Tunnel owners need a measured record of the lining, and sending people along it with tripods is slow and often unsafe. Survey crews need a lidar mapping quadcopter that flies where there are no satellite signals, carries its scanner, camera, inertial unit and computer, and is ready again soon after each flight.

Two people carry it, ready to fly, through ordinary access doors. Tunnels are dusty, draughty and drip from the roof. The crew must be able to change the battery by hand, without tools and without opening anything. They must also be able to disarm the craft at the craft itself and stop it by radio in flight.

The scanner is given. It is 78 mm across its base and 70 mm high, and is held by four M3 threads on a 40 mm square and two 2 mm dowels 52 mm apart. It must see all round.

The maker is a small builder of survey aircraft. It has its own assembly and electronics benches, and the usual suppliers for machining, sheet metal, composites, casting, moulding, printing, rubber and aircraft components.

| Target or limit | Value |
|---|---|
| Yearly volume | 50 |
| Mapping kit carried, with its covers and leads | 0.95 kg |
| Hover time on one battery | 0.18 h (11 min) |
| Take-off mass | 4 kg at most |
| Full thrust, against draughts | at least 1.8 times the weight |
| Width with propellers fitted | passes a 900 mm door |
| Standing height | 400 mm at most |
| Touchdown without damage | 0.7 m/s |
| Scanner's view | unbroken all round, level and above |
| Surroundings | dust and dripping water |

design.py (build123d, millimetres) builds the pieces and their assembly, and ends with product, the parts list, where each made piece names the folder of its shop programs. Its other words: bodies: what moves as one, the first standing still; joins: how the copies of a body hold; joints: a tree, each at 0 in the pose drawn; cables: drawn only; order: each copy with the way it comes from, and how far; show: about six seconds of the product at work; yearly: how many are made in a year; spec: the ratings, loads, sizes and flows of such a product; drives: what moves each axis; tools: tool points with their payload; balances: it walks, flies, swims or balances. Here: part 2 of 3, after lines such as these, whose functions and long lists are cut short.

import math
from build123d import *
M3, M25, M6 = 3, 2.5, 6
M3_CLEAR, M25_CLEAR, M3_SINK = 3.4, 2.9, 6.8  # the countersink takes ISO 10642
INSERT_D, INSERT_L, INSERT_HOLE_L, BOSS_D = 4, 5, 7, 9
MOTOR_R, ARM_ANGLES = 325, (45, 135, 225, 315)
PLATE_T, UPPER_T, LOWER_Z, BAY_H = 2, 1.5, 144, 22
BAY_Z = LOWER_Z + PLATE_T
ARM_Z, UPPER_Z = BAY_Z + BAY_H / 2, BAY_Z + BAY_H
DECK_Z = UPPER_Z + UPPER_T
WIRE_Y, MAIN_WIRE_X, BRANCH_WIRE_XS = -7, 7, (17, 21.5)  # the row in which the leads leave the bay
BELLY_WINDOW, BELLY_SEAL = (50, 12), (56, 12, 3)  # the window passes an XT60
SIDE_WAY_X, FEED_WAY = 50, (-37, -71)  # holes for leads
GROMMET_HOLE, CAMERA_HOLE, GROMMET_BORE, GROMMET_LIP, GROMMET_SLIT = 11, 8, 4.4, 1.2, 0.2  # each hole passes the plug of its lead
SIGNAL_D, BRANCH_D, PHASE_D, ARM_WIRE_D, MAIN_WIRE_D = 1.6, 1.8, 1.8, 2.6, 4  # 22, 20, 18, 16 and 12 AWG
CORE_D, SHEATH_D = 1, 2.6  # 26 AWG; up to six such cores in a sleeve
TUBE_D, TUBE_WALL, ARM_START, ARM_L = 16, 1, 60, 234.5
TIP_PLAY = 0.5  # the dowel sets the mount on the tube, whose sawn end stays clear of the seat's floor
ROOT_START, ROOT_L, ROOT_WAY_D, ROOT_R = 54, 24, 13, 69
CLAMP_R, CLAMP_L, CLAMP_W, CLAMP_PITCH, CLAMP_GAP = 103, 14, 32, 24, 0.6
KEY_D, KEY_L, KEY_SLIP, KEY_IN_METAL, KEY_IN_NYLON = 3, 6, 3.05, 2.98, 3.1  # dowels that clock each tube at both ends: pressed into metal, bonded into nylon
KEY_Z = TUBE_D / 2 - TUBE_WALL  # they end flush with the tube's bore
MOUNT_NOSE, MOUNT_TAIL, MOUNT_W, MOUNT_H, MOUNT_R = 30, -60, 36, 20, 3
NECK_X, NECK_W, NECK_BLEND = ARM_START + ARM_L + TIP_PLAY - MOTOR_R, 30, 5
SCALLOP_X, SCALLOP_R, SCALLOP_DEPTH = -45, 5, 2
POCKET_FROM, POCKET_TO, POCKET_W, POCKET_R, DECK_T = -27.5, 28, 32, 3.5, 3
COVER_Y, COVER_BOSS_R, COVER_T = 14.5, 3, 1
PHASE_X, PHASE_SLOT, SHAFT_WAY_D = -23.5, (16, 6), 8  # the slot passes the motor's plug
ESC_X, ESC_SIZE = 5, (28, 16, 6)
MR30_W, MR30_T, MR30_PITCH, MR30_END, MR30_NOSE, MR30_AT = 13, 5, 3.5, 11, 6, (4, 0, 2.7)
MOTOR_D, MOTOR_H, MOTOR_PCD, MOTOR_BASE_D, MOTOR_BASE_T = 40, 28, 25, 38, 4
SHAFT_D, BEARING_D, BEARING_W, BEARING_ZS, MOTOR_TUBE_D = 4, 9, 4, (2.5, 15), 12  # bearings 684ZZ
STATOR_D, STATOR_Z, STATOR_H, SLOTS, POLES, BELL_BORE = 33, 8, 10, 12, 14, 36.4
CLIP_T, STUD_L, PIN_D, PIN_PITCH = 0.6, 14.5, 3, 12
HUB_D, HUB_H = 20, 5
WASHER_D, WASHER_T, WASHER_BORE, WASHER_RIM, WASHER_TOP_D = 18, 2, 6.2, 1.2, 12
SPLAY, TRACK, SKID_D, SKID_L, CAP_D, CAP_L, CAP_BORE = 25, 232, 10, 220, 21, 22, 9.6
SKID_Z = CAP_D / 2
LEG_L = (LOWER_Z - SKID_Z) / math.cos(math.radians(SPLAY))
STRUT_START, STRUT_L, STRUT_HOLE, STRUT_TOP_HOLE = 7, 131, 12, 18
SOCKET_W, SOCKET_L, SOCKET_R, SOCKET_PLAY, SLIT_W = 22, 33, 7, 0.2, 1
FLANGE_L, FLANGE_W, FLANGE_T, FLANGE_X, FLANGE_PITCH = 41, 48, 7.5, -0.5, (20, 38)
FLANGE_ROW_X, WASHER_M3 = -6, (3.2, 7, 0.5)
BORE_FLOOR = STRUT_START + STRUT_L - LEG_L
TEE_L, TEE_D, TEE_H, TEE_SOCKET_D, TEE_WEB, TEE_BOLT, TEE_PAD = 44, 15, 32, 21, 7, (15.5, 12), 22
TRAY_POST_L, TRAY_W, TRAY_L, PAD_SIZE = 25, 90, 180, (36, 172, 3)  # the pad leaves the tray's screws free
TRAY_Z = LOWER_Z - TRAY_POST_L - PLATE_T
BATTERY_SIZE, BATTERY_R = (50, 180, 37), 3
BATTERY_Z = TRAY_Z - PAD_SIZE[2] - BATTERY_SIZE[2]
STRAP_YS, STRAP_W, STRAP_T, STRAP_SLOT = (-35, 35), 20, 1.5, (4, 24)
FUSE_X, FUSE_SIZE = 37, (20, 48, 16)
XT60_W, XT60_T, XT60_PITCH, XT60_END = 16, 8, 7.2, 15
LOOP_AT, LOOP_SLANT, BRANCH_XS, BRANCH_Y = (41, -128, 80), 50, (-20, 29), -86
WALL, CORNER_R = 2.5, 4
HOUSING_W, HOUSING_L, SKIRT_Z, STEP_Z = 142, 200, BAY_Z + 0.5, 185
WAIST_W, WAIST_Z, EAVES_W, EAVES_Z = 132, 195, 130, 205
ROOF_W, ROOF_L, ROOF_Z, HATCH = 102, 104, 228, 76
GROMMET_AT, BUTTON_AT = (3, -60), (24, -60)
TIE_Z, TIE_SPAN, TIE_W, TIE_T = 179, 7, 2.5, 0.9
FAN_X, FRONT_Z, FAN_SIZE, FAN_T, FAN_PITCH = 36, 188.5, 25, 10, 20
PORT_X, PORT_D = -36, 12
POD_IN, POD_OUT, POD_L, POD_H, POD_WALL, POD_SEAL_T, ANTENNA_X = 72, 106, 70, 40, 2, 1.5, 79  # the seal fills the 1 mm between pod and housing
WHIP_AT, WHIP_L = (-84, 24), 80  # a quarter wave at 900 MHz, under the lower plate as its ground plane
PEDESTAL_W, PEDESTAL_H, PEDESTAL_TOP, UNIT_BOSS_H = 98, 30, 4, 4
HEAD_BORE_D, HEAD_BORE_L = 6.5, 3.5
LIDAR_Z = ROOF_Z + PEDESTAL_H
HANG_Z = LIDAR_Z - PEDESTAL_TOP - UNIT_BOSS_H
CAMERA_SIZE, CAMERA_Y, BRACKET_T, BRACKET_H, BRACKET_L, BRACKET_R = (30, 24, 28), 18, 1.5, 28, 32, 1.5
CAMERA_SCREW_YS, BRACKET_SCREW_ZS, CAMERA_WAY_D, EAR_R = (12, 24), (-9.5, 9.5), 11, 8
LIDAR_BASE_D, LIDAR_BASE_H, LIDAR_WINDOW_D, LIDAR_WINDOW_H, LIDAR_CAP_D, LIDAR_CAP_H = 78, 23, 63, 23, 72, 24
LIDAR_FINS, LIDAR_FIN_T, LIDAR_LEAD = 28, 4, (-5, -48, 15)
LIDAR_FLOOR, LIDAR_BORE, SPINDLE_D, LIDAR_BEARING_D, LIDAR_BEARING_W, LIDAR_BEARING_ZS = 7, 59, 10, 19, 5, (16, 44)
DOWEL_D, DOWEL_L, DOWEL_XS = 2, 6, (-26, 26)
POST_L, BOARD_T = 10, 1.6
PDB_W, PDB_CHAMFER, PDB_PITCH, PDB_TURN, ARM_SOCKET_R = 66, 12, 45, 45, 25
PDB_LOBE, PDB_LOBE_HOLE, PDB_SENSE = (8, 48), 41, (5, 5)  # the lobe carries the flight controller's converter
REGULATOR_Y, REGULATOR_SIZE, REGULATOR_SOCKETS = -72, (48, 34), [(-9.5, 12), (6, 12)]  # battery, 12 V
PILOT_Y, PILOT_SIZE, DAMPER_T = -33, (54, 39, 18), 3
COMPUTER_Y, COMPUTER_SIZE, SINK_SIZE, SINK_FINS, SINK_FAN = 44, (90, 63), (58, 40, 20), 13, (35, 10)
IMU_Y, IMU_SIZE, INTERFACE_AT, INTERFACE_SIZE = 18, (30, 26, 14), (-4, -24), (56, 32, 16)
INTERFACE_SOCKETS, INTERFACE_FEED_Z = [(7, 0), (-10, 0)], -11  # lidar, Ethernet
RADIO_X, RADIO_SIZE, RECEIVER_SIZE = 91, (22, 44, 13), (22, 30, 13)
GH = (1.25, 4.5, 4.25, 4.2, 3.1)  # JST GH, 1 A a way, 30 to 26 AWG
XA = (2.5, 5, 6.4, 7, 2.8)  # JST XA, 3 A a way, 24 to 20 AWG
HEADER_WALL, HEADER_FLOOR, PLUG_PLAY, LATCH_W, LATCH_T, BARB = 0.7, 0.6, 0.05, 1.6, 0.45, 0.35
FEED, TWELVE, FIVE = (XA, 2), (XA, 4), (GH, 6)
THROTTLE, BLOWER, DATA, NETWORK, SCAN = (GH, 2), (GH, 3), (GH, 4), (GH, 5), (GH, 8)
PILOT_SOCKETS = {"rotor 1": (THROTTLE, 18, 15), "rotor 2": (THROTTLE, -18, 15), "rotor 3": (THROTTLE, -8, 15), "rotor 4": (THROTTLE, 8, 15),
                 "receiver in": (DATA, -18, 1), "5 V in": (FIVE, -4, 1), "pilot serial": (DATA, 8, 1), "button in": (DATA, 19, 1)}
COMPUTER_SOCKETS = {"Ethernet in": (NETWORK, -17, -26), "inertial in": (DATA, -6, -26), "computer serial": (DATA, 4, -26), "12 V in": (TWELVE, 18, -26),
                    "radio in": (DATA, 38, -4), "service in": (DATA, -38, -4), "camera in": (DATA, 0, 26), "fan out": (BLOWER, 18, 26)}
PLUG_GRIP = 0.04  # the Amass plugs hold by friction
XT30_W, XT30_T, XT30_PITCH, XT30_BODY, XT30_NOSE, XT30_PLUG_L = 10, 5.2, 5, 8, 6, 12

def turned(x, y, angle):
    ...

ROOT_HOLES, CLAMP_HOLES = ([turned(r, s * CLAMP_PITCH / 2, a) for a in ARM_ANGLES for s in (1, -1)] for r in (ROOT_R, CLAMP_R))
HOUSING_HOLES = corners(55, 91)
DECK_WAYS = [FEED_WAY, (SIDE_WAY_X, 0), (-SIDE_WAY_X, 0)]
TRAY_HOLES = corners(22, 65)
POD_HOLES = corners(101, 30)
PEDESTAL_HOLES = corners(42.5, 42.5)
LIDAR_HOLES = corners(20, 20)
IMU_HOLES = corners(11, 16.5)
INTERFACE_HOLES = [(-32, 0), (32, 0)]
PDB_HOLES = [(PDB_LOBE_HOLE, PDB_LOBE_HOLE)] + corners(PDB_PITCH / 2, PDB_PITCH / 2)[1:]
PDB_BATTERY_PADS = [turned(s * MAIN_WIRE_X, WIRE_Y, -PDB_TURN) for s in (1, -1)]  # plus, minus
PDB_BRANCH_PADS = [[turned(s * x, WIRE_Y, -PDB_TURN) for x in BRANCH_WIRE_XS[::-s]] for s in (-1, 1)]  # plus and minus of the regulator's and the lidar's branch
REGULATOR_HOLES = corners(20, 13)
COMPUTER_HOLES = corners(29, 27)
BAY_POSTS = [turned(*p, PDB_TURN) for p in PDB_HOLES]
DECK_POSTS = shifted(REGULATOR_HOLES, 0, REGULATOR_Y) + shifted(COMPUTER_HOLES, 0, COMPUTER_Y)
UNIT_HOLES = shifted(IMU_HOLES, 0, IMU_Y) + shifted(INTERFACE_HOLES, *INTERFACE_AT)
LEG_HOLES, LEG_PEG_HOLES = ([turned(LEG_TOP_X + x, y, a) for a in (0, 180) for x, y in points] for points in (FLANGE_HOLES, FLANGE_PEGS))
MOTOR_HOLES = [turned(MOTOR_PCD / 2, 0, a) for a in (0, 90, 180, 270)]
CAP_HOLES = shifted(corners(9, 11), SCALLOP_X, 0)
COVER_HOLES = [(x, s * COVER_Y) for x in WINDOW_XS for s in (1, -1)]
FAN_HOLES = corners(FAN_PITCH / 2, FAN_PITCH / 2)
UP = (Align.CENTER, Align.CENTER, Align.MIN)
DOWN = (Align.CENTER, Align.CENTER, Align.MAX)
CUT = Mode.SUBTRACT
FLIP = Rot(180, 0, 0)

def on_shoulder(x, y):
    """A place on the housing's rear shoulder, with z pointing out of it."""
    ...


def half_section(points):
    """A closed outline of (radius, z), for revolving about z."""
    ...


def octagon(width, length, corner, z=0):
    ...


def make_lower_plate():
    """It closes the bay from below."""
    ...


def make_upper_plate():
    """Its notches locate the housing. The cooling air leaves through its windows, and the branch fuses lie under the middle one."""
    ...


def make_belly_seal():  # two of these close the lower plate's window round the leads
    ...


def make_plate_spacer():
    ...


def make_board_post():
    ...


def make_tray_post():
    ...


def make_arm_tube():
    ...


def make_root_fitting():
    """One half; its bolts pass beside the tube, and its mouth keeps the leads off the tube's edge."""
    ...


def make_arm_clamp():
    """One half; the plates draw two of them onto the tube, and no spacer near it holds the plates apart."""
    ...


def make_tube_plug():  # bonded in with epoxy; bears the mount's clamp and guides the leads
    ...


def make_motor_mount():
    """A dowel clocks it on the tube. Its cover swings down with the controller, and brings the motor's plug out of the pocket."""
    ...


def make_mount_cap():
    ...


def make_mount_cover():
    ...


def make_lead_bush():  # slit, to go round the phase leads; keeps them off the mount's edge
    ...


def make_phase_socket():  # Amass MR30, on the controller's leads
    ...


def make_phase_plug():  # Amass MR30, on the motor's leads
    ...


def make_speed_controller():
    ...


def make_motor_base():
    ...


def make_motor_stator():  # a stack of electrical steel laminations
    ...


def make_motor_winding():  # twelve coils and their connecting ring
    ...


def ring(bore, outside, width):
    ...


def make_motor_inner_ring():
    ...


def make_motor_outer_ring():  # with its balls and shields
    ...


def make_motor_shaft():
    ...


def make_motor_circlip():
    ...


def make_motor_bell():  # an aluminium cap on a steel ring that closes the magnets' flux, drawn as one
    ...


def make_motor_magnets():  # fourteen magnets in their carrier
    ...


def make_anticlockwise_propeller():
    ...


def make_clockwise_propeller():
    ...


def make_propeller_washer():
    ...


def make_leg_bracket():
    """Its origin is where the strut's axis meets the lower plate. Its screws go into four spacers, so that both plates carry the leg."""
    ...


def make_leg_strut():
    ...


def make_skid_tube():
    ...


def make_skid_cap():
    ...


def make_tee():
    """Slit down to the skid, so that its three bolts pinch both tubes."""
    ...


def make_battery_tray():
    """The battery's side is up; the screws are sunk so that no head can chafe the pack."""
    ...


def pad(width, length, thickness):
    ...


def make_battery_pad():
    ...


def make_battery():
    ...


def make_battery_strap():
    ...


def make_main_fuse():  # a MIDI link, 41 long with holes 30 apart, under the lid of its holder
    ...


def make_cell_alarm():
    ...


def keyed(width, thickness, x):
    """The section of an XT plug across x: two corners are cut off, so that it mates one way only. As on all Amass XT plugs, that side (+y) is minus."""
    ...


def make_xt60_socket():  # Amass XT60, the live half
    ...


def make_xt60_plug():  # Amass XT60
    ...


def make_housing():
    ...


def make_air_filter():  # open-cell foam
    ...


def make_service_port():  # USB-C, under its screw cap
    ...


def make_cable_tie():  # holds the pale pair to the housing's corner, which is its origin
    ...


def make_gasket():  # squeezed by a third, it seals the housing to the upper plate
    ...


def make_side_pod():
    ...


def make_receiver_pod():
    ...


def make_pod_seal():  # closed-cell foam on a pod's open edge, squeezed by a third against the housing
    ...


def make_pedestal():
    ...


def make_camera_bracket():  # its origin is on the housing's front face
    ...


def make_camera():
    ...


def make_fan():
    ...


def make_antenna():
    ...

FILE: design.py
def make_whip_antenna():
    with BuildPart() as part:
        revolve(half_section([(0, -7), (M6 / 2, -7), (M6 / 2, 0), (4.5, 0), (4.5, 2), (2, 4), (0.8, 10), (0.8, WHIP_L), (0, WHIP_L)]), Axis.Z)
    return part.part


def make_arming_button():
    with BuildPart() as part:
        revolve(half_section([(0, -11), (2.2, -11), (2.2, -8), (M6 / 2, -8), (M6 / 2, 0), (4.5, 0), (4.5, 1.2), (3.6, 2), (2.5, 2), (2.5, 4), (2, 4.5), (0, 4.5)]), Axis.Z)
    return part.part


def make_grommet(panel=WALL, hole=GROMMET_HOLE):
    """Slit: the finished lead goes through the bare hole plug first, and the grommet is then put round it and pushed home."""
    bore, waist, lip = GROMMET_BORE / 2, hole / 2, hole / 2 + GROMMET_LIP
    with BuildPart() as part:
        revolve(half_section([(bore, -panel - 1.5), (waist - 0.3, -panel - 1.5), (lip - 0.4, -panel - 0.4), (lip - 0.4, -panel), (waist, -panel), (waist, 0), (lip, 0), (lip, 0.6), (lip - 0.9, 1.5), (bore, 1.5)]), Axis.Z)
        Box(GROMMET_SLIT, hole, 4 * WALL, align=(Align.CENTER, Align.MAX, Align.CENTER), mode=CUT)
    return part.part


# ======== Lidar

def make_lidar_base():
    rim, x, y, z = LIDAR_WINDOW_D / 2 + 1.5, *LIDAR_LEAD
    with BuildPart() as part:
        revolve(half_section([(0, 0), (LIDAR_BASE_D / 2, 0), (LIDAR_BASE_D / 2, LIDAR_BASE_H / 2), (LIDAR_BASE_D / 2 - 3.5, LIDAR_BASE_H), (LIDAR_BORE / 2, LIDAR_BASE_H),
                              (LIDAR_BORE / 2, LIDAR_FLOOR), (SPINDLE_D / 2 + 1.2, LIDAR_FLOOR), (SPINDLE_D / 2 + 1.2, LIDAR_BEARING_ZS[0]), (SPINDLE_D / 2, LIDAR_BEARING_ZS[0]),
                              (SPINDLE_D / 2, LIDAR_BEARING_ZS[1] + LIDAR_BEARING_W + 1), (0, LIDAR_BEARING_ZS[1] + LIDAR_BEARING_W + 1)]), Axis.Z)
        with BuildSketch():  # gaps between the fins
            with PolarLocations(rim + 5, LIDAR_FINS, 180 / LIDAR_FINS):
                SlotOverall(10, LIDAR_FIN_T)
        extrude(amount=LIDAR_BASE_H, mode=CUT)
        with Locations(Pos(x, -LIDAR_WINDOW_D / 2, z) * Rot(90, 0, 0)):  # the connector's boss
            Cylinder(6, 9, align=UP)
            with Locations((0, 0, 3)):
                Cylinder(3, 6, align=UP, mode=CUT)
        with Locations(*LIDAR_HOLES):
            Cylinder(M3 / 2, LIDAR_FLOOR - 1, align=UP, mode=CUT)
        with Locations(*[(x, 0) for x in DOWEL_XS]):
            Cylinder(DOWEL_D / 2, DOWEL_L / 2, align=UP, mode=CUT)
    return part.part


def make_lidar_plug():
    with BuildPart() as part:
        revolve(half_section([(0, 0), (2.5, 0), (4.5, 3), (4.5, 7.5), (3, 7.5), (3, 13.5), (0, 13.5)]), Axis.Z)
    return part.part


def make_lidar_window():
    return ring(LIDAR_BORE, LIDAR_WINDOW_D, LIDAR_WINDOW_H)


def make_lidar_cap():
    band = LIDAR_CAP_H - 14
    with BuildPart() as part:
        revolve(half_section([(LIDAR_BORE / 2, 0), (LIDAR_CAP_D / 2 - 1, 0), (LIDAR_CAP_D / 2, 1), (LIDAR_CAP_D / 2, LIDAR_CAP_H - 1), (LIDAR_CAP_D / 2 - 1, LIDAR_CAP_H),
                              (0, LIDAR_CAP_H), (0, LIDAR_CAP_H - 6), (LIDAR_BORE / 2 - 3, LIDAR_CAP_H - 6), (LIDAR_BORE / 2, band)]), Axis.Z)
        for z, depth, width in ((band, 4.5, LIDAR_FIN_T - 0.5), (LIDAR_CAP_H - 3, 16, LIDAR_FIN_T - 1)):  # gaps between the fins, down the side and over the top
            with BuildSketch(Plane.XY.offset(z)):
                with PolarLocations(LIDAR_CAP_D / 2 - depth, LIDAR_FINS, 180 / LIDAR_FINS):
                    RectangleRounded(depth + 3, width, 1.2, align=(Align.MIN, Align.CENTER))
            extrude(amount=LIDAR_CAP_H, mode=CUT)
    return part.part


def make_lidar_stator():
    with BuildPart() as part:
        with BuildSketch():
            Circle(17)
            with PolarLocations(16, SLOTS):
                Rectangle(8, 1.6, mode=CUT)
            Circle(SPINDLE_D / 2 + 1.2, mode=CUT)
        extrude(amount=7)
    return part.part


def make_lidar_board():  # driver, power coil and angle reader
    with BuildPart() as part:
        Cylinder(LIDAR_BORE / 2 - 0.5, BOARD_T, align=UP)
        Hole(21.5)
        with Locations((25, 0, BOARD_T)):
            Box(4, 6, 4, align=UP)
    return part.part


def make_lidar_magnet_ring():  # with the coded disc
    with BuildPart() as part:
        revolve(half_section([(17.5, 8), (20.5, 8), (20.5, 13.5), (27, 13.5), (27, 14), (20.5, 14), (20.5, 17), (17.5, 17)]), Axis.Z)
    return part.part


def make_lidar_head():  # hub, platform and the frame of the sending and the receiving lens
    low, high = LIDAR_BEARING_ZS[0], LIDAR_BEARING_ZS[1] + LIDAR_BEARING_W
    lens_z = LIDAR_BASE_H + LIDAR_WINDOW_H / 2
    with BuildPart() as part:
        with BuildSketch(Plane.XY.offset(low + 4)):
            Circle(27)
            Rectangle(44, 34, mode=Mode.INTERSECT)
        extrude(amount=high - low - 4)
        revolve(half_section([(0, low), (12, low), (12, low + 1), (27, low + 1), (27, low + 4), (0, low + 4)]), Axis.Z)
        with Locations(*[Pos(x, 17, lens_z) * Rot(-90, 0, 0) for x in (-9, 9)]):
            Cylinder(8, 5, align=UP)
        with Locations((0, 0, low)):
            Cylinder(8, high - low, align=UP, mode=CUT)
        with Locations(*[(0, 0, z) for z in LIDAR_BEARING_ZS]):
            Cylinder(LIDAR_BEARING_D / 2, LIDAR_BEARING_W, align=UP, mode=CUT)
    return part.part


def make_lidar_inner_ring():  # bearing 6800
    return ring(SPINDLE_D, 12.9, LIDAR_BEARING_W)


def make_lidar_outer_ring():
    return ring(13, LIDAR_BEARING_D, LIDAR_BEARING_W)


# ======== Electronics

def make_distribution_board():
    with BuildPart() as part:
        with BuildSketch():
            add(octagon(PDB_W, PDB_W, PDB_CHAMFER))
            with Locations((sum(PDB_LOBE) / 2, sum(PDB_LOBE) / 2)):
                RectangleRounded(PDB_LOBE[1] - PDB_LOBE[0], PDB_LOBE[1] - PDB_LOBE[0], 6)
        extrude(amount=BOARD_T)
        fillet([edge for edge in part.edges().filter_by(Axis.Z) if sorted(round(v, 1) for v in list(edge.center())[:2]) == [PDB_LOBE[0], PDB_W / 2]], 1)
        with Locations(*PDB_HOLES):
            Hole(1.6)
        with Locations(*PDB_BATTERY_PADS):
            Hole(3.75 / 2)
        with Locations(*[pad for pair in PDB_BRANCH_PADS for pad in pair]):
            Hole(0.8)
        with PolarLocations(ARM_SOCKET_R, len(ARM_ANGLES)), GridLocations(0, XT30_PITCH, 1, 2):
            Hole(0.95)
    return part.part


def make_regulator_board():
    with BuildPart() as part:
        with BuildSketch():
            RectangleRounded(*REGULATOR_SIZE, 2)
        extrude(amount=BOARD_T)
        with Locations(*REGULATOR_HOLES):
            Hole(1.6)
    return part.part


def make_arm_socket():  # Amass XT30PW-F, its origin between its pins
    with BuildPart() as part:
        extrude(keyed(XT30_W, XT30_T, -2), XT30_BODY + 2)
        extrude(keyed(XT30_W - 1.2, XT30_T - 1.2, XT30_BODY), XT30_NOSE)
        with GridLocations(0, XT30_PITCH, 1, 2):
            Cylinder(0.85, XT30_T / 2 + BOARD_T + 1, align=DOWN)
    return part.part


def make_arm_plug():  # Amass XT30U-M
    with BuildPart() as part:
        extrude(keyed(XT30_W, XT30_T, XT30_BODY), XT30_PLUG_L)
        extrude(keyed(XT30_W - 1.2 - PLUG_GRIP, XT30_T - 1.2 - PLUG_GRIP, XT30_BODY), XT30_NOSE, mode=CUT)
    return part.part


def header_size(kind):
    (pitch, ends, depth, height, _), ways = kind
    return (ways - 1) * pitch + ends, depth, height


def plug_shell(kind, play=0):  # with play, the room of the plug in its header; the origin is in the header's mouth
    width, depth, height = header_size(kind)
    width, depth, inside = width - 2 * (HEADER_WALL + PLUG_PLAY - play), depth - 2 * (HEADER_WALL + PLUG_PLAY - play), height - HEADER_FLOOR
    with BuildPart() as part:
        with Locations((0, 0, -inside)):
            Box(width, depth, inside + kind[0][-1], align=UP)
        chamfer(part.edges().filter_by(Axis.Z).group_by(Axis.Y)[0], 0.6)
        with BuildSketch(Plane.YZ), Locations((depth / 2, play - 0.8)):  # the latch's barb
            Polygon((0, 0), (0, -1.2), (BARB, -0.3), (BARB, 0), align=None)
        extrude(amount=LATCH_W / 2 + play, both=True)
    return part.part


def make_lead_plug(kind=DATA):  # JST GH or XA housing
    _, depth, height = header_size(kind)
    with BuildPart() as part:
        add(plug_shell(kind))
        with BuildSketch(Plane.XY.offset(HEADER_FLOOR + 0.6 - height)), Locations((0, depth / 2 - HEADER_WALL - PLUG_PLAY)):  # the latch is an arm, free but at the nose
            Rectangle(LATCH_W + 0.6, 4 * LATCH_T)
            Rectangle(LATCH_W, 2 * LATCH_T, mode=CUT)
        extrude(amount=2 * height, mode=CUT)
    return part.part


def make_board_socket(kind=FIVE):  # JST GH or XA header
    with BuildPart() as part:
        Box(*header_size(kind), align=UP)
        with Locations((0, 0, header_size(kind)[2])):
            add(plug_shell(kind, PLUG_PLAY), mode=CUT)
    return part.part


def make_flight_controller():
    with BuildPart() as part:
        Box(*PILOT_SIZE, align=UP)
        fillet(part.edges().filter_by(Axis.Z), 3)
        for kind, x, y in PILOT_SOCKETS.values():
            with Locations((x, y, PILOT_SIZE[2])):
                add(plug_shell(kind, PLUG_PLAY), mode=CUT)
    return part.part


def make_damper():
    return pad(*PILOT_SIZE[:2], DAMPER_T)


def make_computer():  # carrier board, sockets and module
    with BuildPart() as part:
        with BuildSketch():
            RectangleRounded(*COMPUTER_SIZE, 3)
            with Locations(*COMPUTER_HOLES):
                Circle(1.6, mode=CUT)
        extrude(amount=BOARD_T)
        with Locations((0, 0, BOARD_T)):
            Box(SINK_SIZE[0] + 2, SINK_SIZE[1] + 2, 4, align=UP)
            for kind, x, y in COMPUTER_SOCKETS.values():
                with Locations((x, y)):
                    add(make_board_socket(kind))
    return part.part


def make_heat_sink():
    width, length, height = SINK_SIZE
    with BuildPart() as part:
        Box(width, length, 3, align=UP)
        with GridLocations((width - 1.2) / (SINK_FINS - 1), 0, SINK_FINS, 1):
            Box(1.2, length, height, align=UP)
        with Locations((0, 0, height)):
            Cylinder(SINK_FAN[0] / 2, SINK_FAN[1], align=DOWN, mode=CUT)
    return part.part


def make_sink_fan():  # sold in the heat sink, and fed by the carrier
    d, height = SINK_FAN
    with BuildPart() as part:
        Cylinder(d / 2, height, align=UP)
        Hole(d / 2 - 1)
        Cylinder(7, height - 1, align=UP)
        with PolarLocations(d / 4 + 3, 3):
            Box(d / 2 - 7, 1.5, 1, align=UP)
        with Locations((0, 0, height / 2)), PolarLocations(d / 4 + 2, 7):
            Box(d / 2 - 8.5, 8, 0.7, rotation=(45, 0, 0))
    return part.part


def make_inertial_unit():  # hangs from its flange
    with BuildPart() as part:
        with BuildSketch():
            RectangleRounded(IMU_SIZE[0], 2 * IMU_HOLES[0][1] + 8, 3)
            with Locations(*IMU_HOLES):
                Circle(M3_CLEAR / 2, mode=CUT)
        extrude(amount=-2)
        Box(*IMU_SIZE, align=DOWN)
        with Locations(Pos(0, 0, -IMU_SIZE[2]) * FLIP):
            add(plug_shell(DATA, PLUG_PLAY), mode=CUT)
    return part.part


INTERFACE_MOUTHS = [Pos(x, y, -INTERFACE_SIZE[2]) * FLIP for x, y in INTERFACE_SOCKETS] + [Pos(INTERFACE_SIZE[0] / 2, 0, INTERFACE_FEED_Z) * Rot(0, 90, 0) * Rot(0, 0, 90)]
INTERFACE_PLUGS = (SCAN, NETWORK, FEED)
RADIO_MOUTH = Pos(-RADIO_SIZE[0] / 2, 0, RADIO_SIZE[2] / 2) * Rot(0, -90, 0) * Rot(0, 0, 90)


def make_lidar_interface():  # hangs from its flange
    with BuildPart() as part:
        with BuildSketch():
            RectangleRounded(2 * INTERFACE_HOLES[1][0] + 8, 14, 3)
            with Locations(*INTERFACE_HOLES):
                Circle(M3_CLEAR / 2, mode=CUT)
        extrude(amount=-2)
        Box(*INTERFACE_SIZE, align=DOWN)
        for mouth, kind in zip(INTERFACE_MOUTHS, INTERFACE_PLUGS):
            with Locations(mouth):
                add(plug_shell(kind, PLUG_PLAY), mode=CUT)
    return part.part


def make_radio(size=RADIO_SIZE):
    with BuildPart() as part:
        Box(*size, align=UP)
        fillet(part.edges().filter_by(Axis.Z), 2)
        with Locations(RADIO_MOUTH):
            add(plug_shell(DATA, PLUG_PLAY), mode=CUT)
    return part.part


# ======== Standard parts

def make_cap_screw(d, length):  # ISO 4762
    head, key = {M25: (4.5, 2), M3: (5.5, 2.5)}[d]
    with BuildPart() as part:
        revolve(half_section([(0, -length), (0.38 * d, -length), (d / 2, 0.12 * d - length), (d / 2, 0), (head / 2, 0), (head / 2, 0.9 * d), (head / 2 - 0.1 * d, d), (0, d)]), Axis.Z)
        with BuildSketch(Plane.XY.offset(d)):
            RegularPolygon(key / 2, 6, major_radius=False)
        extrude(amount=-0.55 * d, mode=CUT)
    return part.part


def make_button_screw(d, length):  # ISO 7380
    head, height, key = {M25: (4.7, 1.4, 1.5), M3: (5.7, 1.65, 2)}[d]
    with BuildPart() as part:
        revolve(half_section([(0, -length), (0.38 * d, -length), (d / 2, 0.12 * d - length), (d / 2, 0), (head / 2, 0), (head / 2, 0.15 * height),
                              (0.42 * head, 0.55 * height), (0.65 * key, height), (0, height)]), Axis.Z)
        with BuildSketch(Plane.XY.offset(height)):
            RegularPolygon(key / 2, 6, major_radius=False)
        extrude(amount=-0.6 * height, mode=CUT)
    return part.part


def make_sunk_screw(d, length):  # ISO 10642
    head = 2.24 * d
    with BuildPart() as part:
        revolve(half_section([(0, -length), (0.38 * d, -length), (d / 2, 0.12 * d - length), (d / 2, (d - head) / 2), (head / 2, 0), (0, 0)]), Axis.Z)
        with BuildSketch():
            RegularPolygon(d / 3, 6, major_radius=False)
        extrude(amount=-0.4 * d, mode=CUT)
    return part.part


def make_nut(d, flats, height, total=0):  # thin, ISO 4035, or with its nylon collar, ISO 10511
    with BuildPart() as part:
        with BuildSketch():
            RegularPolygon(flats / 2, 6, major_radius=False)
        extrude(amount=height)
        if total:
            with Locations((0, 0, height)):
                Cone(0.47 * flats, 0.4 * flats, total - height, align=UP)
        Hole(d / 2)
    return part.part


def make_insert():  # melted in, with a knurl 4.6 across; drawn at the size of its hole
    with BuildPart() as part:
        Cylinder(INSERT_D / 2, INSERT_L, align=DOWN)
        Hole(M3 / 2)
    return part.part


def make_dowel(d=DOWEL_D, length=DOWEL_L):  # ISO 2338
    with BuildPart() as part:
        Cylinder(d / 2, length, align=UP)
        chamfer(part.edges().filter_by(GeomType.CIRCLE), 0.2)
    return part.part


# ======== Places

ARMS = [Rot(0, 0, a) * Pos(0, 0, ARM_Z) for a in ARM_ANGLES]
MOUNTS = [arm * Pos(MOTOR_R, 0, 0) for arm in ARMS]
MOTORS = [mount * Pos(0, 0, MOUNT_H / 2) for mount in MOUNTS]
ROTORS = [Pos(motor.position) for motor in MOTORS]
SIDES = [Rot(0, 0, 0), Rot(0, 0, 180)]
LEGS = [side * Pos(TRACK / 2, 0, SKID_Z) * Rot(0, -SPLAY, 0) for side in SIDES]
SKIDS = [Pos(s * TRACK / 2, 0, SKID_Z) * Rot(90, 0, 0) for s in (1, -1)]
LIDAR = Pos(0, 0, LIDAR_Z)
PDB = Pos(0, 0, BAY_Z + POST_L) * Rot(0, 0, PDB_TURN)
REGULATOR = Pos(0, REGULATOR_Y, DECK_Z + POST_L)
COMPUTER = Pos(0, COMPUTER_Y, DECK_Z + POST_L)
PILOT = Pos(0, PILOT_Y, DECK_Z + DAMPER_T)
IMU = Pos(0, IMU_Y, HANG_Z)
INTERFACE = Pos(*INTERFACE_AT, HANG_Z)
RADIOS = [side * Pos(RADIO_X, 0, BAY_Z) for side in SIDES]
ANTENNA = Pos(ANTENNA_X, 0, BAY_Z + POD_H)
FRONT = Pos(0, HOUSING_L / 2, FRONT_Z)
OUTWARD = Rot(-90, 0, 0)  # z toward the front
FAN = FRONT * Pos(FAN_X, -WALL, 0) * Rot(90, 0, 0)
ALARM = Pos(BATTERY_SIZE[0] / 2, 18 - BATTERY_SIZE[1] / 2, BATTERY_Z + 24)
XT60S = [Pos(*LOOP_AT) * Rot(0, -LOOP_SLANT, 0) * Rot(90, 0, 0),
         Pos(BRANCH_XS[0], BRANCH_Y, LOWER_Z - XT60_T / 2) * Rot(0, 180, 0), Pos(BRANCH_XS[1], BRANCH_Y, LOWER_Z - XT60_T / 2)]
WHIP = Pos(*WHIP_AT, LOWER_Z) * FLIP
PORT = FRONT * Pos(PORT_X, 0, 0) * OUTWARD
PEDESTAL_WAY = Pos(PEDESTAL_W / 2, INTERFACE_AT[1], HANG_Z + INTERFACE_FEED_Z) * Rot(0, 90, 0) * Rot(0, 0, -90)
ROOT_HALVES = [arm * Pos(ROOT_R, 0, 0) * half for half in (FLIP, Pos(0, 0, 0)) for arm in ARMS]
FUSE = Pos(FUSE_X, 0, TRAY_Z) * Rot(0, 180, 0)  # under the tray, where its lid is free
ARM_SOCKETS = [Rot(0, 0, a) * Pos(ARM_SOCKET_R, 0, BAY_Z + POST_L + BOARD_T + XT30_T / 2) for a in ARM_ANGLES]
PILOT_HEADER = PDB * Pos(*PDB_SENSE, BOARD_T)
FEED_HEADER, TWELVE_HEADER = (REGULATOR * Pos(*p, BOARD_T) for p in REGULATOR_SOCKETS)


def mouth_of(header, kind):
    return header * Pos(0, 0, header_size(kind)[2])


# Every lead plug by its name: the copy that it sits in, the socket's mouth, and its kind.
# The bought units are airborne types, whose USB, Ethernet and serial ports are all JST GH, as on Pixhawk-standard equipment.
PLUGS = {name: (host, mouth_of(header, kind), kind) for name, host, header, kind in (
    ("5 V out", "Board socket-1", PILOT_HEADER, FIVE), ("regulator in", "Feed socket-1", FEED_HEADER, FEED), ("12 V out", "Computer supply socket-1", TWELVE_HEADER, TWELVE))}
PLUGS |= {name: ("Flight controller-1", PILOT * Pos(x, y, PILOT_SIZE[2]), kind) for name, (kind, x, y) in PILOT_SOCKETS.items()}
PLUGS |= {name: ("Computer-1", mouth_of(COMPUTER * Pos(x, y, BOARD_T), kind), kind) for name, (kind, x, y) in COMPUTER_SOCKETS.items()}
PLUGS |= {name: ("Lidar interface-1", INTERFACE * mouth, kind) for name, mouth, kind in zip(("lidar in", "Ethernet out", "lidar supply"), INTERFACE_MOUTHS, INTERFACE_PLUGS)}
PLUGS |= {"inertial out": ("Inertial unit-1", IMU * Pos(0, 0, -IMU_SIZE[2]) * FLIP, DATA),
          "radio out": ("Data radio-1", RADIOS[0] * RADIO_MOUTH, DATA), "receiver out": ("Receiver-1", RADIOS[1] * RADIO_MOUTH, DATA)}


def mouths(kind):
    return [mouth for _, mouth, its in PLUGS.values() if its == kind]


def above(points, z):
    """Places of screws whose heads bear downward at height z."""
    return [Pos(x, y, z) for x, y in points]


def below(points, z):
    return [Pos(x, y, z) * FLIP for x, y in points]


def each(places, within):
    return [place * inner for place in places for inner in within]


# ======== Wiring

RED, BLACK, YELLOW, WHITE, GREY, ORANGE = (f"{colour} plastic" for colour in ("#d8262c", "#141414", "#f0d020", "#e6e8ea", "#55595f", "#e07820"))


def spot(place, x=0, y=0, z=0):
    return (place * Pos(x, y, z)).position


def tip(plug, rise=0, across=0):
    """Where the lead leaves a plug."""
    _, mouth, (family, _) = PLUGS[plug]
    return spot(mouth, across, -0.3, family[-1] + rise)


def over(plug, z, across=0):
    return Vector(tip(plug, 0, across).X, tip(plug, 0, across).Y, z)


def lead(d, finish, *way, bend=3.1):
    """A lead along straight runs, with a bend of so many diameters' radius at each corner."""
    way = [Vector(p) for p in way]
    runs = [(b - a).normalized() for a, b in zip(way, way[1:])]
    through = [(way[0], runs[0])]
    for corner, before, after in zip(way[1:], runs, runs[1:]):
        reach = bend * d * math.tan(math.radians(before.get_angle(after)) / 2)
        through += [(corner - before * reach, before), (corner + after * reach, after)]
    through.append((way[-1], runs[-1]))
    return {"d": d, "finish": finish, "through": [["frame", [round(v, 2) for v in p], [round(v, 3) for v in u]] for p, u in through]}


def jumper(start, end, z, finish=GREY, across=0, d=SHEATH_D):
    return lead(d, finish, tip(start, 0, across), over(start, z, across), over(end, z, across), tip(end, 0, across))


def pole(pair, end, side, out=0):
    """A solder cup of an XT60 pair: end -1 is the socket's, 1 the plug's; side -1 is plus, 1 minus."""
    return spot(XT60S[pair], end * (XT60_END + out), side * XT60_PITCH / 2)


def under(pad, z):
    return Vector(*turned(*pad, PDB_TURN), z)


def battery_leads():
    rear, board = -BATTERY_SIZE[1] / 2, BAY_Z + POST_L
    plus, minus = PDB_BATTERY_PADS
    fuse_in, fuse_out = (spot(FUSE, 0, s * FUSE_SIZE[1] / 2, FUSE_SIZE[2] / 2) for s in (-1, 1))
    return [
        lead(MAIN_WIRE_D, RED, (21, rear, 98), (21, rear - 13, 98), (13, rear - 12, 53), pole(0, -1, -1, 17), pole(0, -1, -1)),
        lead(MAIN_WIRE_D, BLACK, (16, rear, 102), (16, rear - 14, 102), (8, rear - 11, 59), pole(0, -1, 1, 15), pole(0, -1, 1)),
        lead(MAIN_WIRE_D, RED, pole(0, 1, -1), pole(0, 1, -1, 10), (55, -123, 123), (FUSE_X, -92, 131), (FUSE_X, -62, 129), fuse_in - (0, 14, 0), fuse_in),
        lead(MAIN_WIRE_D, RED, fuse_out, (FUSE_X, 48, fuse_out.Z), (FUSE_X, 48, 134), (MAIN_WIRE_X, 48, 134), (MAIN_WIRE_X, 26, 128), under(plus, 128), under(plus, board)),
        lead(MAIN_WIRE_D, BLACK, pole(0, 1, 1), pole(0, 1, 1, 8), (49, -121, 118), (28, -92, 125), (28, -58, 123), (-7, -36, 124), under(minus, 124), under(minus, board)),
        lead(2.4, WHITE, (-18, rear, 83), (-18, rear - 9, 83), (4, rear - 6, 66), (31, rear - 6, 82), spot(ALARM, 5, -24), spot(ALARM, 5, -15)),
    ]


def branch_leads():
    board, (x, y), leads = BAY_Z + POST_L, FEED_WAY, []
    for pair, side, pads, colour in ((1, -1, PDB_BRANCH_PADS[0], RED), (2, 1, PDB_BRANCH_PADS[1], YELLOW)):
        for pad, finish, cup, z, out in zip(pads, (colour, BLACK), (-1, 1), (132, 135), (8.3, 5.8)):
            turn = pole(pair, -1, cup, out)
            leads.append(lead(BRANCH_D, finish, under(pad, board), under(pad, z), (side * 17, -24, z), (turn.X, -52, z), turn, pole(pair, -1, cup)))
    for finish, cup, reach, z, s in ((RED, -1, -80, 122, -1), (BLACK, 1, -62, 125, 1)):  # their loops leave the housing's screw free
        leads.append(lead(BRANCH_D, finish, pole(1, 1, cup), pole(1, 1, cup, 5), (-50, -80 + cup, 135), (reach, -81 + cup, z + 12), (reach, y + s, z), (x, y + s, z),
                          (x, y + s, 200 + s), over("regulator in", 200 + s, s * XA[0] / 2), tip("regulator in", 0, s * XA[0] / 2)))
    face, way = -HOUSING_L / 2 - 1.2, spot(PEDESTAL_WAY, z=7.5)
    for s in (1, -1):  # the pale pair runs up the rear right corner to the pedestal
        e = s * 0.85
        leads.append(lead(SIGNAL_D, WHITE, pole(2, 1, s), pole(2, 1, s, 3.5), (52, -81 + e, 135 - e), (68 + e, -81 + e, 134 - e), (68 + e, face, 136 - e), (68 + e, face, STEP_Z), (62.5 + e, face, WAIST_Z + 1),
                          (61.5 + e, face, EAVES_Z + 2.5), (52.5 + e, -54, ROOF_Z + 2), way + (e, -10, 0), way + (e, e, 0), tip("lidar supply", 0, e)))
    return leads

def arm_leads(k):
    """Nothing crosses the tube's bore. The phase leads leave the motor's base well under the turning bell, and lie in a loop over the controller."""
    arm, mount, plug = ARMS[k], MOUNTS[k], f"rotor {k + 1}"
    start, level = ARM_SOCKET_R + XT30_BODY + XT30_PLUG_L, ARM_SOCKETS[k].position.Z - ARM_Z
    inlet, outlet, low = ESC_X - ESC_SIZE[0] / 2, ESC_X + ESC_SIZE[0] / 2, 1.5 - MOUNT_H / 2
    riser, ceiling = ((9, 7), (-18, 3), (-8, -3), (8, -3))[k], UPPER_Z - 2.9
    leads = [lead(ARM_WIRE_D, finish, spot(arm, start, s * XT30_PITCH / 2, level), spot(arm, ROOT_START - 4, s * XT30_PITCH / 2, level), spot(arm, ROOT_R, s * 2.6, -1.8),
                  spot(mount, POCKET_FROM + 2, s * 2.6, -1.8), spot(mount, inlet - 6, s * 5, low + 1), spot(mount, inlet, s * 5, low + 1))
             for s, finish in ((-1, RED), (1, BLACK))]
    leads.append(lead(SIGNAL_D, ORANGE, tip(plug), over(plug, 200), (*riser, 200), (*riser, ceiling), spot(arm, start - 10, 0, ceiling - ARM_Z), spot(arm, start + 1, 0, ceiling - ARM_Z),
                      spot(arm, ROOT_START - 1, 0, 4), spot(arm, ROOT_R, 0, 1), spot(mount, MOUNT_TAIL, 0, 1), spot(mount, POCKET_FROM, 0, -1), spot(mount, inlet - 6, 0, low + 2), spot(mount, inlet, 0, low + 2)))
    (x, _, z), exit_z, loop_x = MR30_AT, MOUNT_H / 2 + MOTOR_BASE_T / 2, PHASE_X - 1.2
    loop_z, cup = exit_z - (z - low), x - MR30_END
    for y in (-MR30_PITCH, 0, MR30_PITCH):
        leads += [lead(PHASE_D, BLACK, spot(mount, -MOTOR_BASE_D / 2, y, exit_z), spot(mount, loop_x, y, exit_z), spot(mount, loop_x, y, loop_z),
                       spot(mount, cup - 10, y, loop_z), spot(mount, cup - 3, y, z), spot(mount, cup, y, z)),
                  lead(PHASE_D, BLACK, spot(mount, x + MR30_END, y, z), spot(mount, outlet + 6, y, z), spot(mount, outlet + 6, y, low), spot(mount, outlet, y, low))]
    return leads


def deck_leads():
    grommet, button, lidar, wide = on_shoulder(*GROMMET_AT), on_shoulder(*BUTTON_AT), spot(LIDAR, *LIDAR_LEAD), tip("lidar in")
    leads = [
        jumper("5 V out", "5 V in", 205), jumper("pilot serial", "computer serial", 203),
        *[lead(SIGNAL_D, finish, tip("12 V out", 0, e), over("12 V out", z, e), (32 + e, -58, z), (32 + e, 0, z), over("12 V in", z, e), tip("12 V in", 0, e))
          for finish, e, z in zip((YELLOW, YELLOW, BLACK, BLACK), (XA[0] * (k - 1.5) for k in range(4)), (202, 200, 198, 196))],
        # Leads from the pedestal and the housing lie in loops: with the pale pair and the lidar's round plug pulled, either lifts 80 mm for unplugging.
        lead(SHEATH_D, GREY, tip("inertial out"), over("inertial out", 220), (44, 18, 220), (44, -20, 216), (26, -20, 212), (26, 0, 212), (-6, 0, 210), over("inertial in", 208), tip("inertial in")),
        lead(SHEATH_D, GREY, tip("Ethernet out"), over("Ethernet out", 218), (-43, -24, 218), (-43, 46, 214), (-24, 46, 214), (-24, 24, 212), over("Ethernet in", 208), tip("Ethernet in")),
        lead(3.5, GREY, lidar, lidar + (0, -12, 0), spot(grommet, 0, 0, 14), spot(grommet, 0, 0, -16), (-28, -46, 209), (-28, -2, 209), (wide.X, 2, 217), (wide.X, wide.Y, 217), wide),
        lead(SHEATH_D, GREY, spot(button, z=-11), spot(button, z=-20), (56, -52, 203), (56, -14, 206), (38, -14, 206), (38, -32, 206), over("button in", 206), tip("button in")),
        lead(2, BLACK, spot(FRONT, y=CAMERA_Y - CAMERA_SIZE[1] / 2), spot(FRONT, y=-18), (-22, 82, 196), (-42, 82, 200), (-42, 69, 202), over("camera in", 202), tip("camera in")),
        lead(2, BLACK, spot(PORT, z=-10), spot(PORT, z=-18), (-56, 80, 192), (-56, 8, 198), (-38, 8, 200), over("service in", 200), tip("service in")),
        *[lead(CORE_D, finish, spot(FAN, -12, 0, FAN_T) + (0, 0, s), (24, 82, FRONT_Z + s), (56, 82, 196 + s), (56, 40, 199 + s), (46, 40, 199 + s), (46, 70, 199 + s), over("fan out", 199 + s, -s), tip("fan out", 0, -s))
          for finish, s in ((RED, GH[0]), (YELLOW, 0), (BLACK, -GH[0]))],
    ]
    radio_in, receiver_in = tip("radio out"), tip("receiver out")
    leads.append(lead(SHEATH_D, GREY, radio_in, (SIDE_WAY_X, 0, radio_in.Z), (SIDE_WAY_X, 0, 203), over("radio in", 203), tip("radio in")))
    for finish, s in ((BLACK, -1), (RED, 0), (WHITE, 1)):  # the receiver's three-way ribbon
        e, z = s * GH[0], 203 + s * GH[0]
        leads.append(lead(CORE_D, finish, receiver_in + (0, e, 0), (-SIDE_WAY_X, e, receiver_in.Z), (-SIDE_WAY_X, e, z), over("receiver in", z, e), tip("receiver in", 0, e)))
    radio, receiver = RADIOS
    return leads + [
        lead(1.2, BLACK, spot(ANTENNA, z=-7), spot(ANTENNA, z=-14), spot(radio, -12, -28, 26), spot(radio, 8, -28, 24), spot(radio, 8, 20, 21), spot(radio, -2, 20, 21), spot(radio, 2, 8, 21), spot(radio, 2, 8, RADIO_SIZE[2])),
        lead(1.2, BLACK, spot(WHIP, z=-7), spot(WHIP, z=-30), spot(receiver, -7, 24, 28), spot(receiver, 4, 24, 24), spot(receiver, 4, -6, 21), spot(receiver, 4, -6, RECEIVER_SIZE[2])),
    ]


if __name__ == "__main__":
    m3x6, m3x8, m25x6 = make_button_screw(M3, 6), make_button_screw(M3, 8), make_button_screw(M25, 6)
    m3x12, m3x16, m3x30, m3x32, m3x35 = (make_cap_screw(M3, length) for length in (12, 16, 30, 32, 35))
    m25x16, fan_screw, sunk_screw = make_cap_screw(M25, 16), make_button_screw(M25, 16), make_sunk_screw(M3, 8)
    m3_nut, m25_nut, m6_nut, thin_nut = make_nut(M3, 5.5, 2.4, 4), make_nut(M25, 5, 2, 2.75), make_nut(M6, 10, 5.2, 7), make_nut(M6, 10, 3)
    insert, dowel, key, m3_washer = make_insert(), make_dowel(), make_dowel(KEY_D, KEY_L), ring(*WASHER_M3)
    lead_plug, throttle_plug, network_plug, five_plug, twelve_plug, feed_plug = (make_lead_plug(kind) for kind in (DATA, THROTTLE, NETWORK, FIVE, TWELVE, FEED))
    spacer, board_post, tray_post = make_plate_spacer(), make_board_post(), make_tray_post()
    tube, root, clamp, tube_plug = make_arm_tube(), make_root_fitting(), make_arm_clamp(), make_tube_plug()
    mount, mount_cap, cover, controller = make_motor_mount(), make_mount_cap(), make_mount_cover(), make_speed_controller()
    base, stator, winding, inner_ring, outer_ring = make_motor_base(), make_motor_stator(), make_motor_winding(), make_motor_inner_ring(), make_motor_outer_ring()
    shaft, circlip, bell, magnets = make_motor_shaft(), make_motor_circlip(), make_motor_bell(), make_motor_magnets()
    anticlockwise, clockwise, washer = make_anticlockwise_propeller(), make_clockwise_propeller(), make_propeller_washer()
    bracket, strut, tee, skid, skid_cap = make_leg_bracket(), make_leg_strut(), make_tee(), make_skid_tube(), make_skid_cap()
    strap, xt60_socket, xt60_plug, arm_socket, arm_plug = make_battery_strap(), make_xt60_socket(), make_xt60_plug(), make_arm_socket(), make_arm_plug()
    phase_socket, phase_plug, belly_seal, pod_seal = make_phase_socket(), make_phase_plug(), make_belly_seal(), make_pod_seal()
    lidar_inner, lidar_outer = make_lidar_inner_ring(), make_lidar_outer_ring()
    grommet, deck_grommet, bush = make_grommet(), make_grommet(UPPER_T), make_lead_bush()
    bearings, lidar_bearings = [Pos(0, 0, z) for z in BEARING_ZS], [Pos(0, 0, z) for z in LIDAR_BEARING_ZS]
    top_bolt, tee_bolt = Pos(0, 0, LEG_L + BORE_FLOOR - STRUT_TOP_HOLE) * Rot(90, 0, 0), Pos(0, 0, STRUT_START + STRUT_HOLE) * Rot(0, 90, 0)
    skid_bolts = [Pos(0, s * TEE_BOLT[0], TEE_BOLT[1]) * Rot(0, 90, 0) for s in (1, -1)]
    assembly = Compound(children=[
        Pos(0, 0, LOWER_Z) * make_lower_plate(),  # Lower plate-1
        Pos(0, 0, UPPER_Z) * make_upper_plate(),  # Upper plate-1
        *[p * spacer for p in above(LEG_HOLES, BAY_Z)],  # Plate spacer
        *[p * m3x6 for p in above(LEG_HOLES, DECK_Z)],  # Spacer screw
        *[Pos(0, WIRE_Y, LOWER_Z - BELLY_SEAL[2]) * side * belly_seal for side in SIDES],  # Belly seal
        *[p * Pos(ARM_START, 0, 0) * tube for p in ARMS],  # Arm tube
        *[p * root for p in ROOT_HALVES],  # Root fitting
        *[p * Pos(0, 0, KEY_Z) * key for p in ROOT_HALVES],  # Root dowel
        *[p * clamp for p in each(ARMS, [Pos(CLAMP_R, 0, 0) * FLIP]) + each(ARMS, [Pos(CLAMP_R, 0, 0)])],  # Arm clamp
        *[p * m3x32 for p in above(ROOT_HOLES + CLAMP_HOLES, DECK_Z)],  # Frame bolt
        *[p * m3_nut for p in below(ROOT_HOLES + CLAMP_HOLES, LOWER_Z)],  # Frame nut
        *[p * Pos(NECK_X - TIP_PLAY, 0, 0) * Rot(0, -90, 0) * tube_plug for p in MOUNTS],  # Tube plug
        *[p * mount for p in MOUNTS],  # Motor mount
        *[p * Pos(SCALLOP_X, 0, KEY_Z) * key for p in MOUNTS],  # Mount dowel
        *[p * mount_cap for p in MOUNTS],  # Mount cap
        *[p * m25x16 for p in each(MOUNTS, above(CAP_HOLES, MOUNT_H / 2))],  # Cap screw
        *[p * Pos(0, 0, -MOUNT_H / 2 - COVER_T) * cover for p in MOUNTS],  # Mount cover
        *[p * m25x6 for p in each(MOUNTS, below(COVER_HOLES, -MOUNT_H / 2 - COVER_T))],  # Cover screw
        *[p * Pos(ESC_X, 0, -MOUNT_H / 2) * controller for p in MOUNTS],  # Speed controller
        *[p * Pos(*MR30_AT) * phase_socket for p in MOUNTS],  # Phase socket
        *[p * Pos(*MR30_AT) * phase_plug for p in MOUNTS],  # Phase plug
        *[p * Pos(PHASE_X, 0, 0) * bush for p in MOTORS],  # Lead bush
        *[p * m3x6 for p in each(MOTORS, below(MOTOR_HOLES, -DECK_T))],  # Motor screw
        *[p * base for p in MOTORS],  # Motor base
        *[p * stator for p in MOTORS],  # Motor stator
        *[p * winding for p in MOTORS],  # Motor winding
        *[p * outer_ring for p in each(MOTORS, bearings)],  # Motor bearing outer ring
        *[p * inner_ring for p in each(ROTORS, bearings)],  # Motor bearing inner ring
        *[p * shaft for p in ROTORS],  # Motor shaft
        *[p * Pos(0, 0, BEARING_ZS[0] - CLIP_T) * circlip for p in ROTORS],  # Motor circlip
        *[p * bell for p in ROTORS],  # Motor bell
        *[p * magnets for p in ROTORS],  # Motor magnets
        *[p * Pos(0, 0, MOTOR_H) * anticlockwise for p in ROTORS[0::2]],  # Anticlockwise propeller
        *[p * Pos(0, 0, MOTOR_H) * clockwise for p in ROTORS[1::2]],  # Clockwise propeller
        *[p * Pos(0, 0, MOTOR_H + HUB_H) * washer for p in ROTORS],  # Propeller washer
        *[p * Pos(0, 0, MOTOR_H + HUB_H + WASHER_T) * m6_nut for p in ROTORS],  # Propeller nut
        *[p * Pos(0, 0, LEG_L) * bracket for p in LEGS],  # Leg bracket
        *[p * m3_washer for p in below(LEG_HOLES, LOWER_Z - FLANGE_T)],  # Bracket washer
        *[p * m3x16 for p in below(LEG_HOLES, LOWER_Z - FLANGE_T - WASHER_M3[2])],  # Bracket screw
        *[p * Pos(0, 0, STRUT_START) * strut for p in LEGS],  # Leg strut
        *[p * top_bolt * Pos(0, 0, SOCKET_W / 2) * m3x30 for p in LEGS],  # Strut bolt
        *[p * top_bolt * FLIP * Pos(0, 0, SOCKET_W / 2) * m3_nut for p in LEGS],  # Strut nut
        *[p * tee for p in LEGS],  # Tee
        *[p * tee_bolt * Pos(0, 0, TEE_PAD / 2) * m3x35 for p in LEGS],  # Tee bolt
        *[p * tee_bolt * FLIP * Pos(0, 0, TEE_PAD / 2) * m3_nut for p in LEGS],  # Tee nut
        *[p * Pos(0, 0, TEE_WEB / 2) * m3x12 for p in each(LEGS, skid_bolts)],  # Skid bolt
        *[p * FLIP * Pos(0, 0, TEE_WEB / 2) * m3_nut for p in each(LEGS, skid_bolts)],  # Skid nut
        *[p * skid for p in SKIDS],  # Skid tube
        *[p * Pos(0, 0, SKID_L / 2 - CAP_L + 2) * skid_cap for p in SKIDS],  # Rear skid cap
        *[p * Pos(0, 0, -SKID_L / 2 - 2) * skid_cap for p in SKIDS],  # Front skid cap
        *[p * tray_post for p in above(TRAY_HOLES, TRAY_Z + PLATE_T)],  # Tray post
        *[p * m3x8 for p in above(TRAY_HOLES, BAY_Z)],  # Tray screw
        *[p * sunk_screw for p in below(TRAY_HOLES, TRAY_Z + M3_SINK / 2 - 1.12 * M3)],  # Sunk screw
        Pos(0, 0, TRAY_Z + PLATE_T) * FLIP * make_battery_tray(),  # Battery tray-1
        Pos(0, 0, TRAY_Z - PAD_SIZE[2]) * make_battery_pad(),  # Battery pad-1
        Pos(0, 0, BATTERY_Z) * make_battery(),  # Battery-1
        *[Pos(0, y, BATTERY_Z) * strap for y in STRAP_YS],  # Battery strap
        FUSE * make_main_fuse(),  # Main fuse-1
        ALARM * make_cell_alarm(),  # Cell alarm-1
        *[p * xt60_socket for p in XT60S],  # Power socket
        *[p * xt60_plug for p in XT60S],  # Power plug
        *[p * board_post for p in above(BAY_POSTS, BAY_Z) + above(DECK_POSTS, DECK_Z)],  # Board post
        *[p * m3x6 for p in below(BAY_POSTS, LOWER_Z)],  # Bay screw
        *[p * m3x6 for p in below(DECK_POSTS, UPPER_Z)],  # Post screw
        *[p * m3x6 for p in above(BAY_POSTS, BAY_Z + POST_L + BOARD_T) + above(DECK_POSTS, DECK_Z + POST_L + BOARD_T)],  # Board screw
        PDB * make_distribution_board(),  # Distribution board-1
        *[p * arm_socket for p in ARM_SOCKETS],  # Arm socket
        *[p * arm_plug for p in ARM_SOCKETS],  # Arm plug
        REGULATOR * make_regulator_board(),  # Regulator board-1
        PILOT_HEADER * make_board_socket(),  # Board socket-1
        FEED_HEADER * make_board_socket(FEED),  # Feed socket-1
        TWELVE_HEADER * make_board_socket(TWELVE),  # Computer supply socket-1
        *[p * lead_plug for p in mouths(DATA)],  # Lead plug
        *[p * throttle_plug for p in mouths(THROTTLE)],  # Throttle plug
        *[p * network_plug for p in mouths(NETWORK)],  # Network plug
        *[p * five_plug for p in mouths(FIVE)],  # Pilot supply plug
        *[p * twelve_plug for p in mouths(TWELVE)],  # Computer supply plug
        *[p * feed_plug for p in mouths(FEED)],  # Feed plug
        mouths(BLOWER)[0] * make_lead_plug(BLOWER),  # Fan plug-1
        mouths(SCAN)[0] * make_lead_plug(SCAN),  # Wide plug-1
        Pos(0, PILOT_Y, DECK_Z) * make_damper(),  # Damper-1
        PILOT * make_flight_controller(),  # Flight controller-1
        COMPUTER * make_computer(),  # Computer-1
        COMPUTER * Pos(0, 0, BOARD_T + 4) * make_heat_sink(),  # Heat sink-1
        COMPUTER * Pos(0, 0, BOARD_T + 4 + SINK_SIZE[2] - SINK_FAN[1]) * make_sink_fan(),  # Sink fan-1
        RADIOS[0] * make_radio(),  # Data radio-1
        RADIOS[1] * make_radio(RECEIVER_SIZE),  # Receiver-1
        SIDES[0] * Pos(0, 0, BAY_Z) * make_side_pod(),  # Side pod-1
        SIDES[1] * Pos(0, 0, BAY_Z) * make_receiver_pod(),  # Receiver pod-1
        *[side * Pos(POD_IN, 0, BAY_Z) * pod_seal for side in SIDES],  # Pod seal
        *[p * insert for p in below(POD_HOLES, BAY_Z)],  # Pod insert
        *[p * m3x8 for p in below(POD_HOLES, LOWER_Z)],  # Pod screw
        ANTENNA * make_antenna(),  # Antenna-1
        WHIP * make_whip_antenna(),  # Whip antenna-1
        *[p * FLIP * Pos(0, 0, panel) * thin_nut for p, panel in ((ANTENNA, POD_WALL), (WHIP, PLATE_T))],  # Antenna nut
        Pos(0, 0, DECK_Z) * make_gasket(),  # Gasket-1
        Pos(0, 0, 0) * make_housing(),  # Housing-1
        *[p * insert for p in below(HOUSING_HOLES, BAY_Z) + [FRONT * Pos(0, 0, z) * OUTWARD for z in BRACKET_SCREW_ZS] + above(PEDESTAL_HOLES, ROOF_Z)],  # Housing insert
        *[p * m3x8 for p in below(HOUSING_HOLES, LOWER_Z)],  # Housing screw
        *[p * grommet for p in (on_shoulder(*GROMMET_AT), PEDESTAL_WAY)],  # Grommet
        FRONT * OUTWARD * make_grommet(hole=CAMERA_HOLE),  # Camera grommet-1
        *[p * deck_grommet for p in above(DECK_WAYS, DECK_Z)],  # Deck grommet
        Pos(*FEED_WAY, BAY_Z) * make_grommet(PLATE_T),  # Floor grommet-1
        Pos(HOUSING_W / 2, -HOUSING_L / 2, TIE_Z) * make_cable_tie(),  # Cable tie-1
        on_shoulder(*BUTTON_AT) * make_arming_button(),  # Arming button-1
        on_shoulder(*BUTTON_AT) * FLIP * Pos(0, 0, WALL) * thin_nut,  # Button nut-1
        FAN * make_fan(),  # Fan-1
        *[FAN * p * fan_screw for p in below(FAN_HOLES, -WALL)],  # Fan screw
        *[FAN * p * m25_nut for p in above(FAN_HOLES, FAN_T)],  # Fan nut
        FRONT * Pos(FAN_X, 0, 0) * OUTWARD * make_air_filter(),  # Air filter-1
        PORT * make_service_port(),  # Service port-1
        PORT * FLIP * Pos(0, 0, WALL) * make_nut(PORT_D, 15, 3),  # Port nut-1
        FRONT * make_camera_bracket(),  # Camera bracket-1
        *[FRONT * Pos(0, BRACKET_T, z) * OUTWARD * m3x6 for z in BRACKET_SCREW_ZS],  # Camera bracket screw
        FRONT * make_camera(),  # Camera-1
        *[FRONT * Pos(s * (CAMERA_SIZE[0] / 2 + BRACKET_T), y, 0) * Rot(0, s * 90, 0) * m25x6 for s in (1, -1) for y in CAMERA_SCREW_YS],  # Camera screw
        Pos(0, 0, ROOF_Z) * make_pedestal(),  # Pedestal-1
        *[p * insert for p in below(UNIT_HOLES, HANG_Z)],  # Pedestal insert
        *[p * m3x32 for p in above(PEDESTAL_HOLES, LIDAR_Z - HEAD_BORE_L)],  # Pedestal screw
        IMU * make_inertial_unit(),  # Inertial unit-1
        INTERFACE * make_lidar_interface(),  # Lidar interface-1
        *[p * m3x6 for p in below(UNIT_HOLES, HANG_Z - 2)],  # Unit screw
        *[p * m3x8 for p in below(LIDAR_HOLES, LIDAR_Z - PEDESTAL_TOP)],  # Lidar screw
        *[LIDAR * Pos(x, 0, -DOWEL_L / 2) * dowel for x in DOWEL_XS],  # Lidar dowel
        LIDAR * make_lidar_base(),  # Lidar base-1
        LIDAR * Pos(0, 0, LIDAR_BASE_H) * make_lidar_window(),  # Lidar window-1
        LIDAR * Pos(0, 0, LIDAR_BASE_H + LIDAR_WINDOW_H) * make_lidar_cap(),  # Lidar cap-1
        LIDAR * Pos(0, 0, LIDAR_FLOOR) * make_lidar_stator(),  # Lidar stator-1
        LIDAR * Pos(0, 0, LIDAR_FLOOR) * make_lidar_board(),  # Lidar board-1
        *[LIDAR * p * lidar_inner for p in lidar_bearings],  # Lidar bearing inner ring
        *[LIDAR * p * lidar_outer for p in lidar_bearings],  # Lidar bearing outer ring
        LIDAR * make_lidar_magnet_ring(),  # Lidar magnet ring-1
        LIDAR * make_lidar_head(),  # Lidar head-1
        LIDAR * Pos(*LIDAR_LEAD) * OUTWARD * make_lidar_plug(),  # Lidar plug-1
    ])


# ======== The product

CARBON, NYLON, SHELL, DARK_METAL = "#2b2d32 plastic", "#1c1d21 plastic", "#252a3a paint", "#2a2c31 anodised aluminium"
LAMINATE, ALUMINIUM, SKID_ALLOY, CAP_RUBBER = "phenolic laminate", "aluminium 6061-T6", "aluminium 7075-T6", "rubber NBR"
MOTOR = "brushless outrunner motor 3510, 400 rpm/V, 22.2 V, 15 A, N42SH magnets"
SCANNER = "spinning lidar, 16 channels, 905 nm, 9 to 32 V, 12 W"
CARRIER = "mapping computer on an airborne carrier with JST GH ports, with fan-cooled heat sink, 12 V 20 W"
SERVICE_PORT = "USB-C panel socket M12 x 1, with nut, screw cap and lead"
PLUG_PIECES = {DATA: "Lead plug", THROTTLE: "Throttle plug", BLOWER: "Fan plug", NETWORK: "Network plug", FIVE: "Pilot supply plug", SCAN: "Wide plug",
               TWELVE: "Computer supply plug", FEED: "Feed plug"}
PLUG_COPIES = {name: f"{piece}-{k + 1}" for kind, piece in PLUG_PIECES.items() for k, name in enumerate(name for name in PLUGS if PLUGS[name][2] == kind)}
PODS = ["Side pod-1", "Receiver pod-1"]
MOTOR_FIXED, MOTOR_TURNING = ("Motor base", "Motor stator", "Motor winding"), ("Motor bell", "Motor magnets", "Motor shaft", "Motor circlip")
LIDAR_FIXED = ["Lidar base-1", "Lidar window-1", "Lidar cap-1", "Lidar stator-1", "Lidar board-1", "Lidar bearing inner ring-1", "Lidar bearing inner ring-2"]
LIDAR_TURNING = ["Lidar head-1", "Lidar magnet ring-1", "Lidar bearing outer ring-1", "Lidar bearing outer ring-2"]
PROPELLERS = ["Anticlockwise propeller-1", "Clockwise propeller-1", "Anticlockwise propeller-2", "Clockwise propeller-2"]
FOUR, TWO = range(4), range(2)
TOP, BOTTOM, AHEAD, ASTERN = [0, 0, 1], [0, 0, -1], [0, 1, 0], [0, -1, 0]


def made(name, material, finish, folder=None):
    return {name: {"folder": folder or name.lower().replace(" ", "_"), "material": material, "finish": finish}}


def bought(name, what, finish, grams, **more):
    return {name: {"bought": what, "finish": finish, "grams": grams, **more}}


def standard(what, finish, *names):
    return {name: {"bought": what, "finish": finish} for name in names}


def thread(d, start, end, male=False):
    return {"male": male, "d": d, "pitch": {M25: 0.45, M3: 0.5, M6: 1, PORT_D: 1}[d], "from": list(start), "to": list(end)}


def some(name, count, set_number=0, skip=0):
    """The names of count copies: the first set of so many, or a later one."""
    return [f"{name}-{skip + set_number * count + k + 1}" for k in range(count)]


def one(name, k):
    return [f"{name}-{k + 1}"]


def along(place, x=0, y=0, z=0):
    return [round(v, 5) for v in spot(place, x, y, z) - spot(place)]


def put(copies, way=None, travel=40):
    return {"put": copies, "from": way, "travel": travel} if way else {"put": copies}
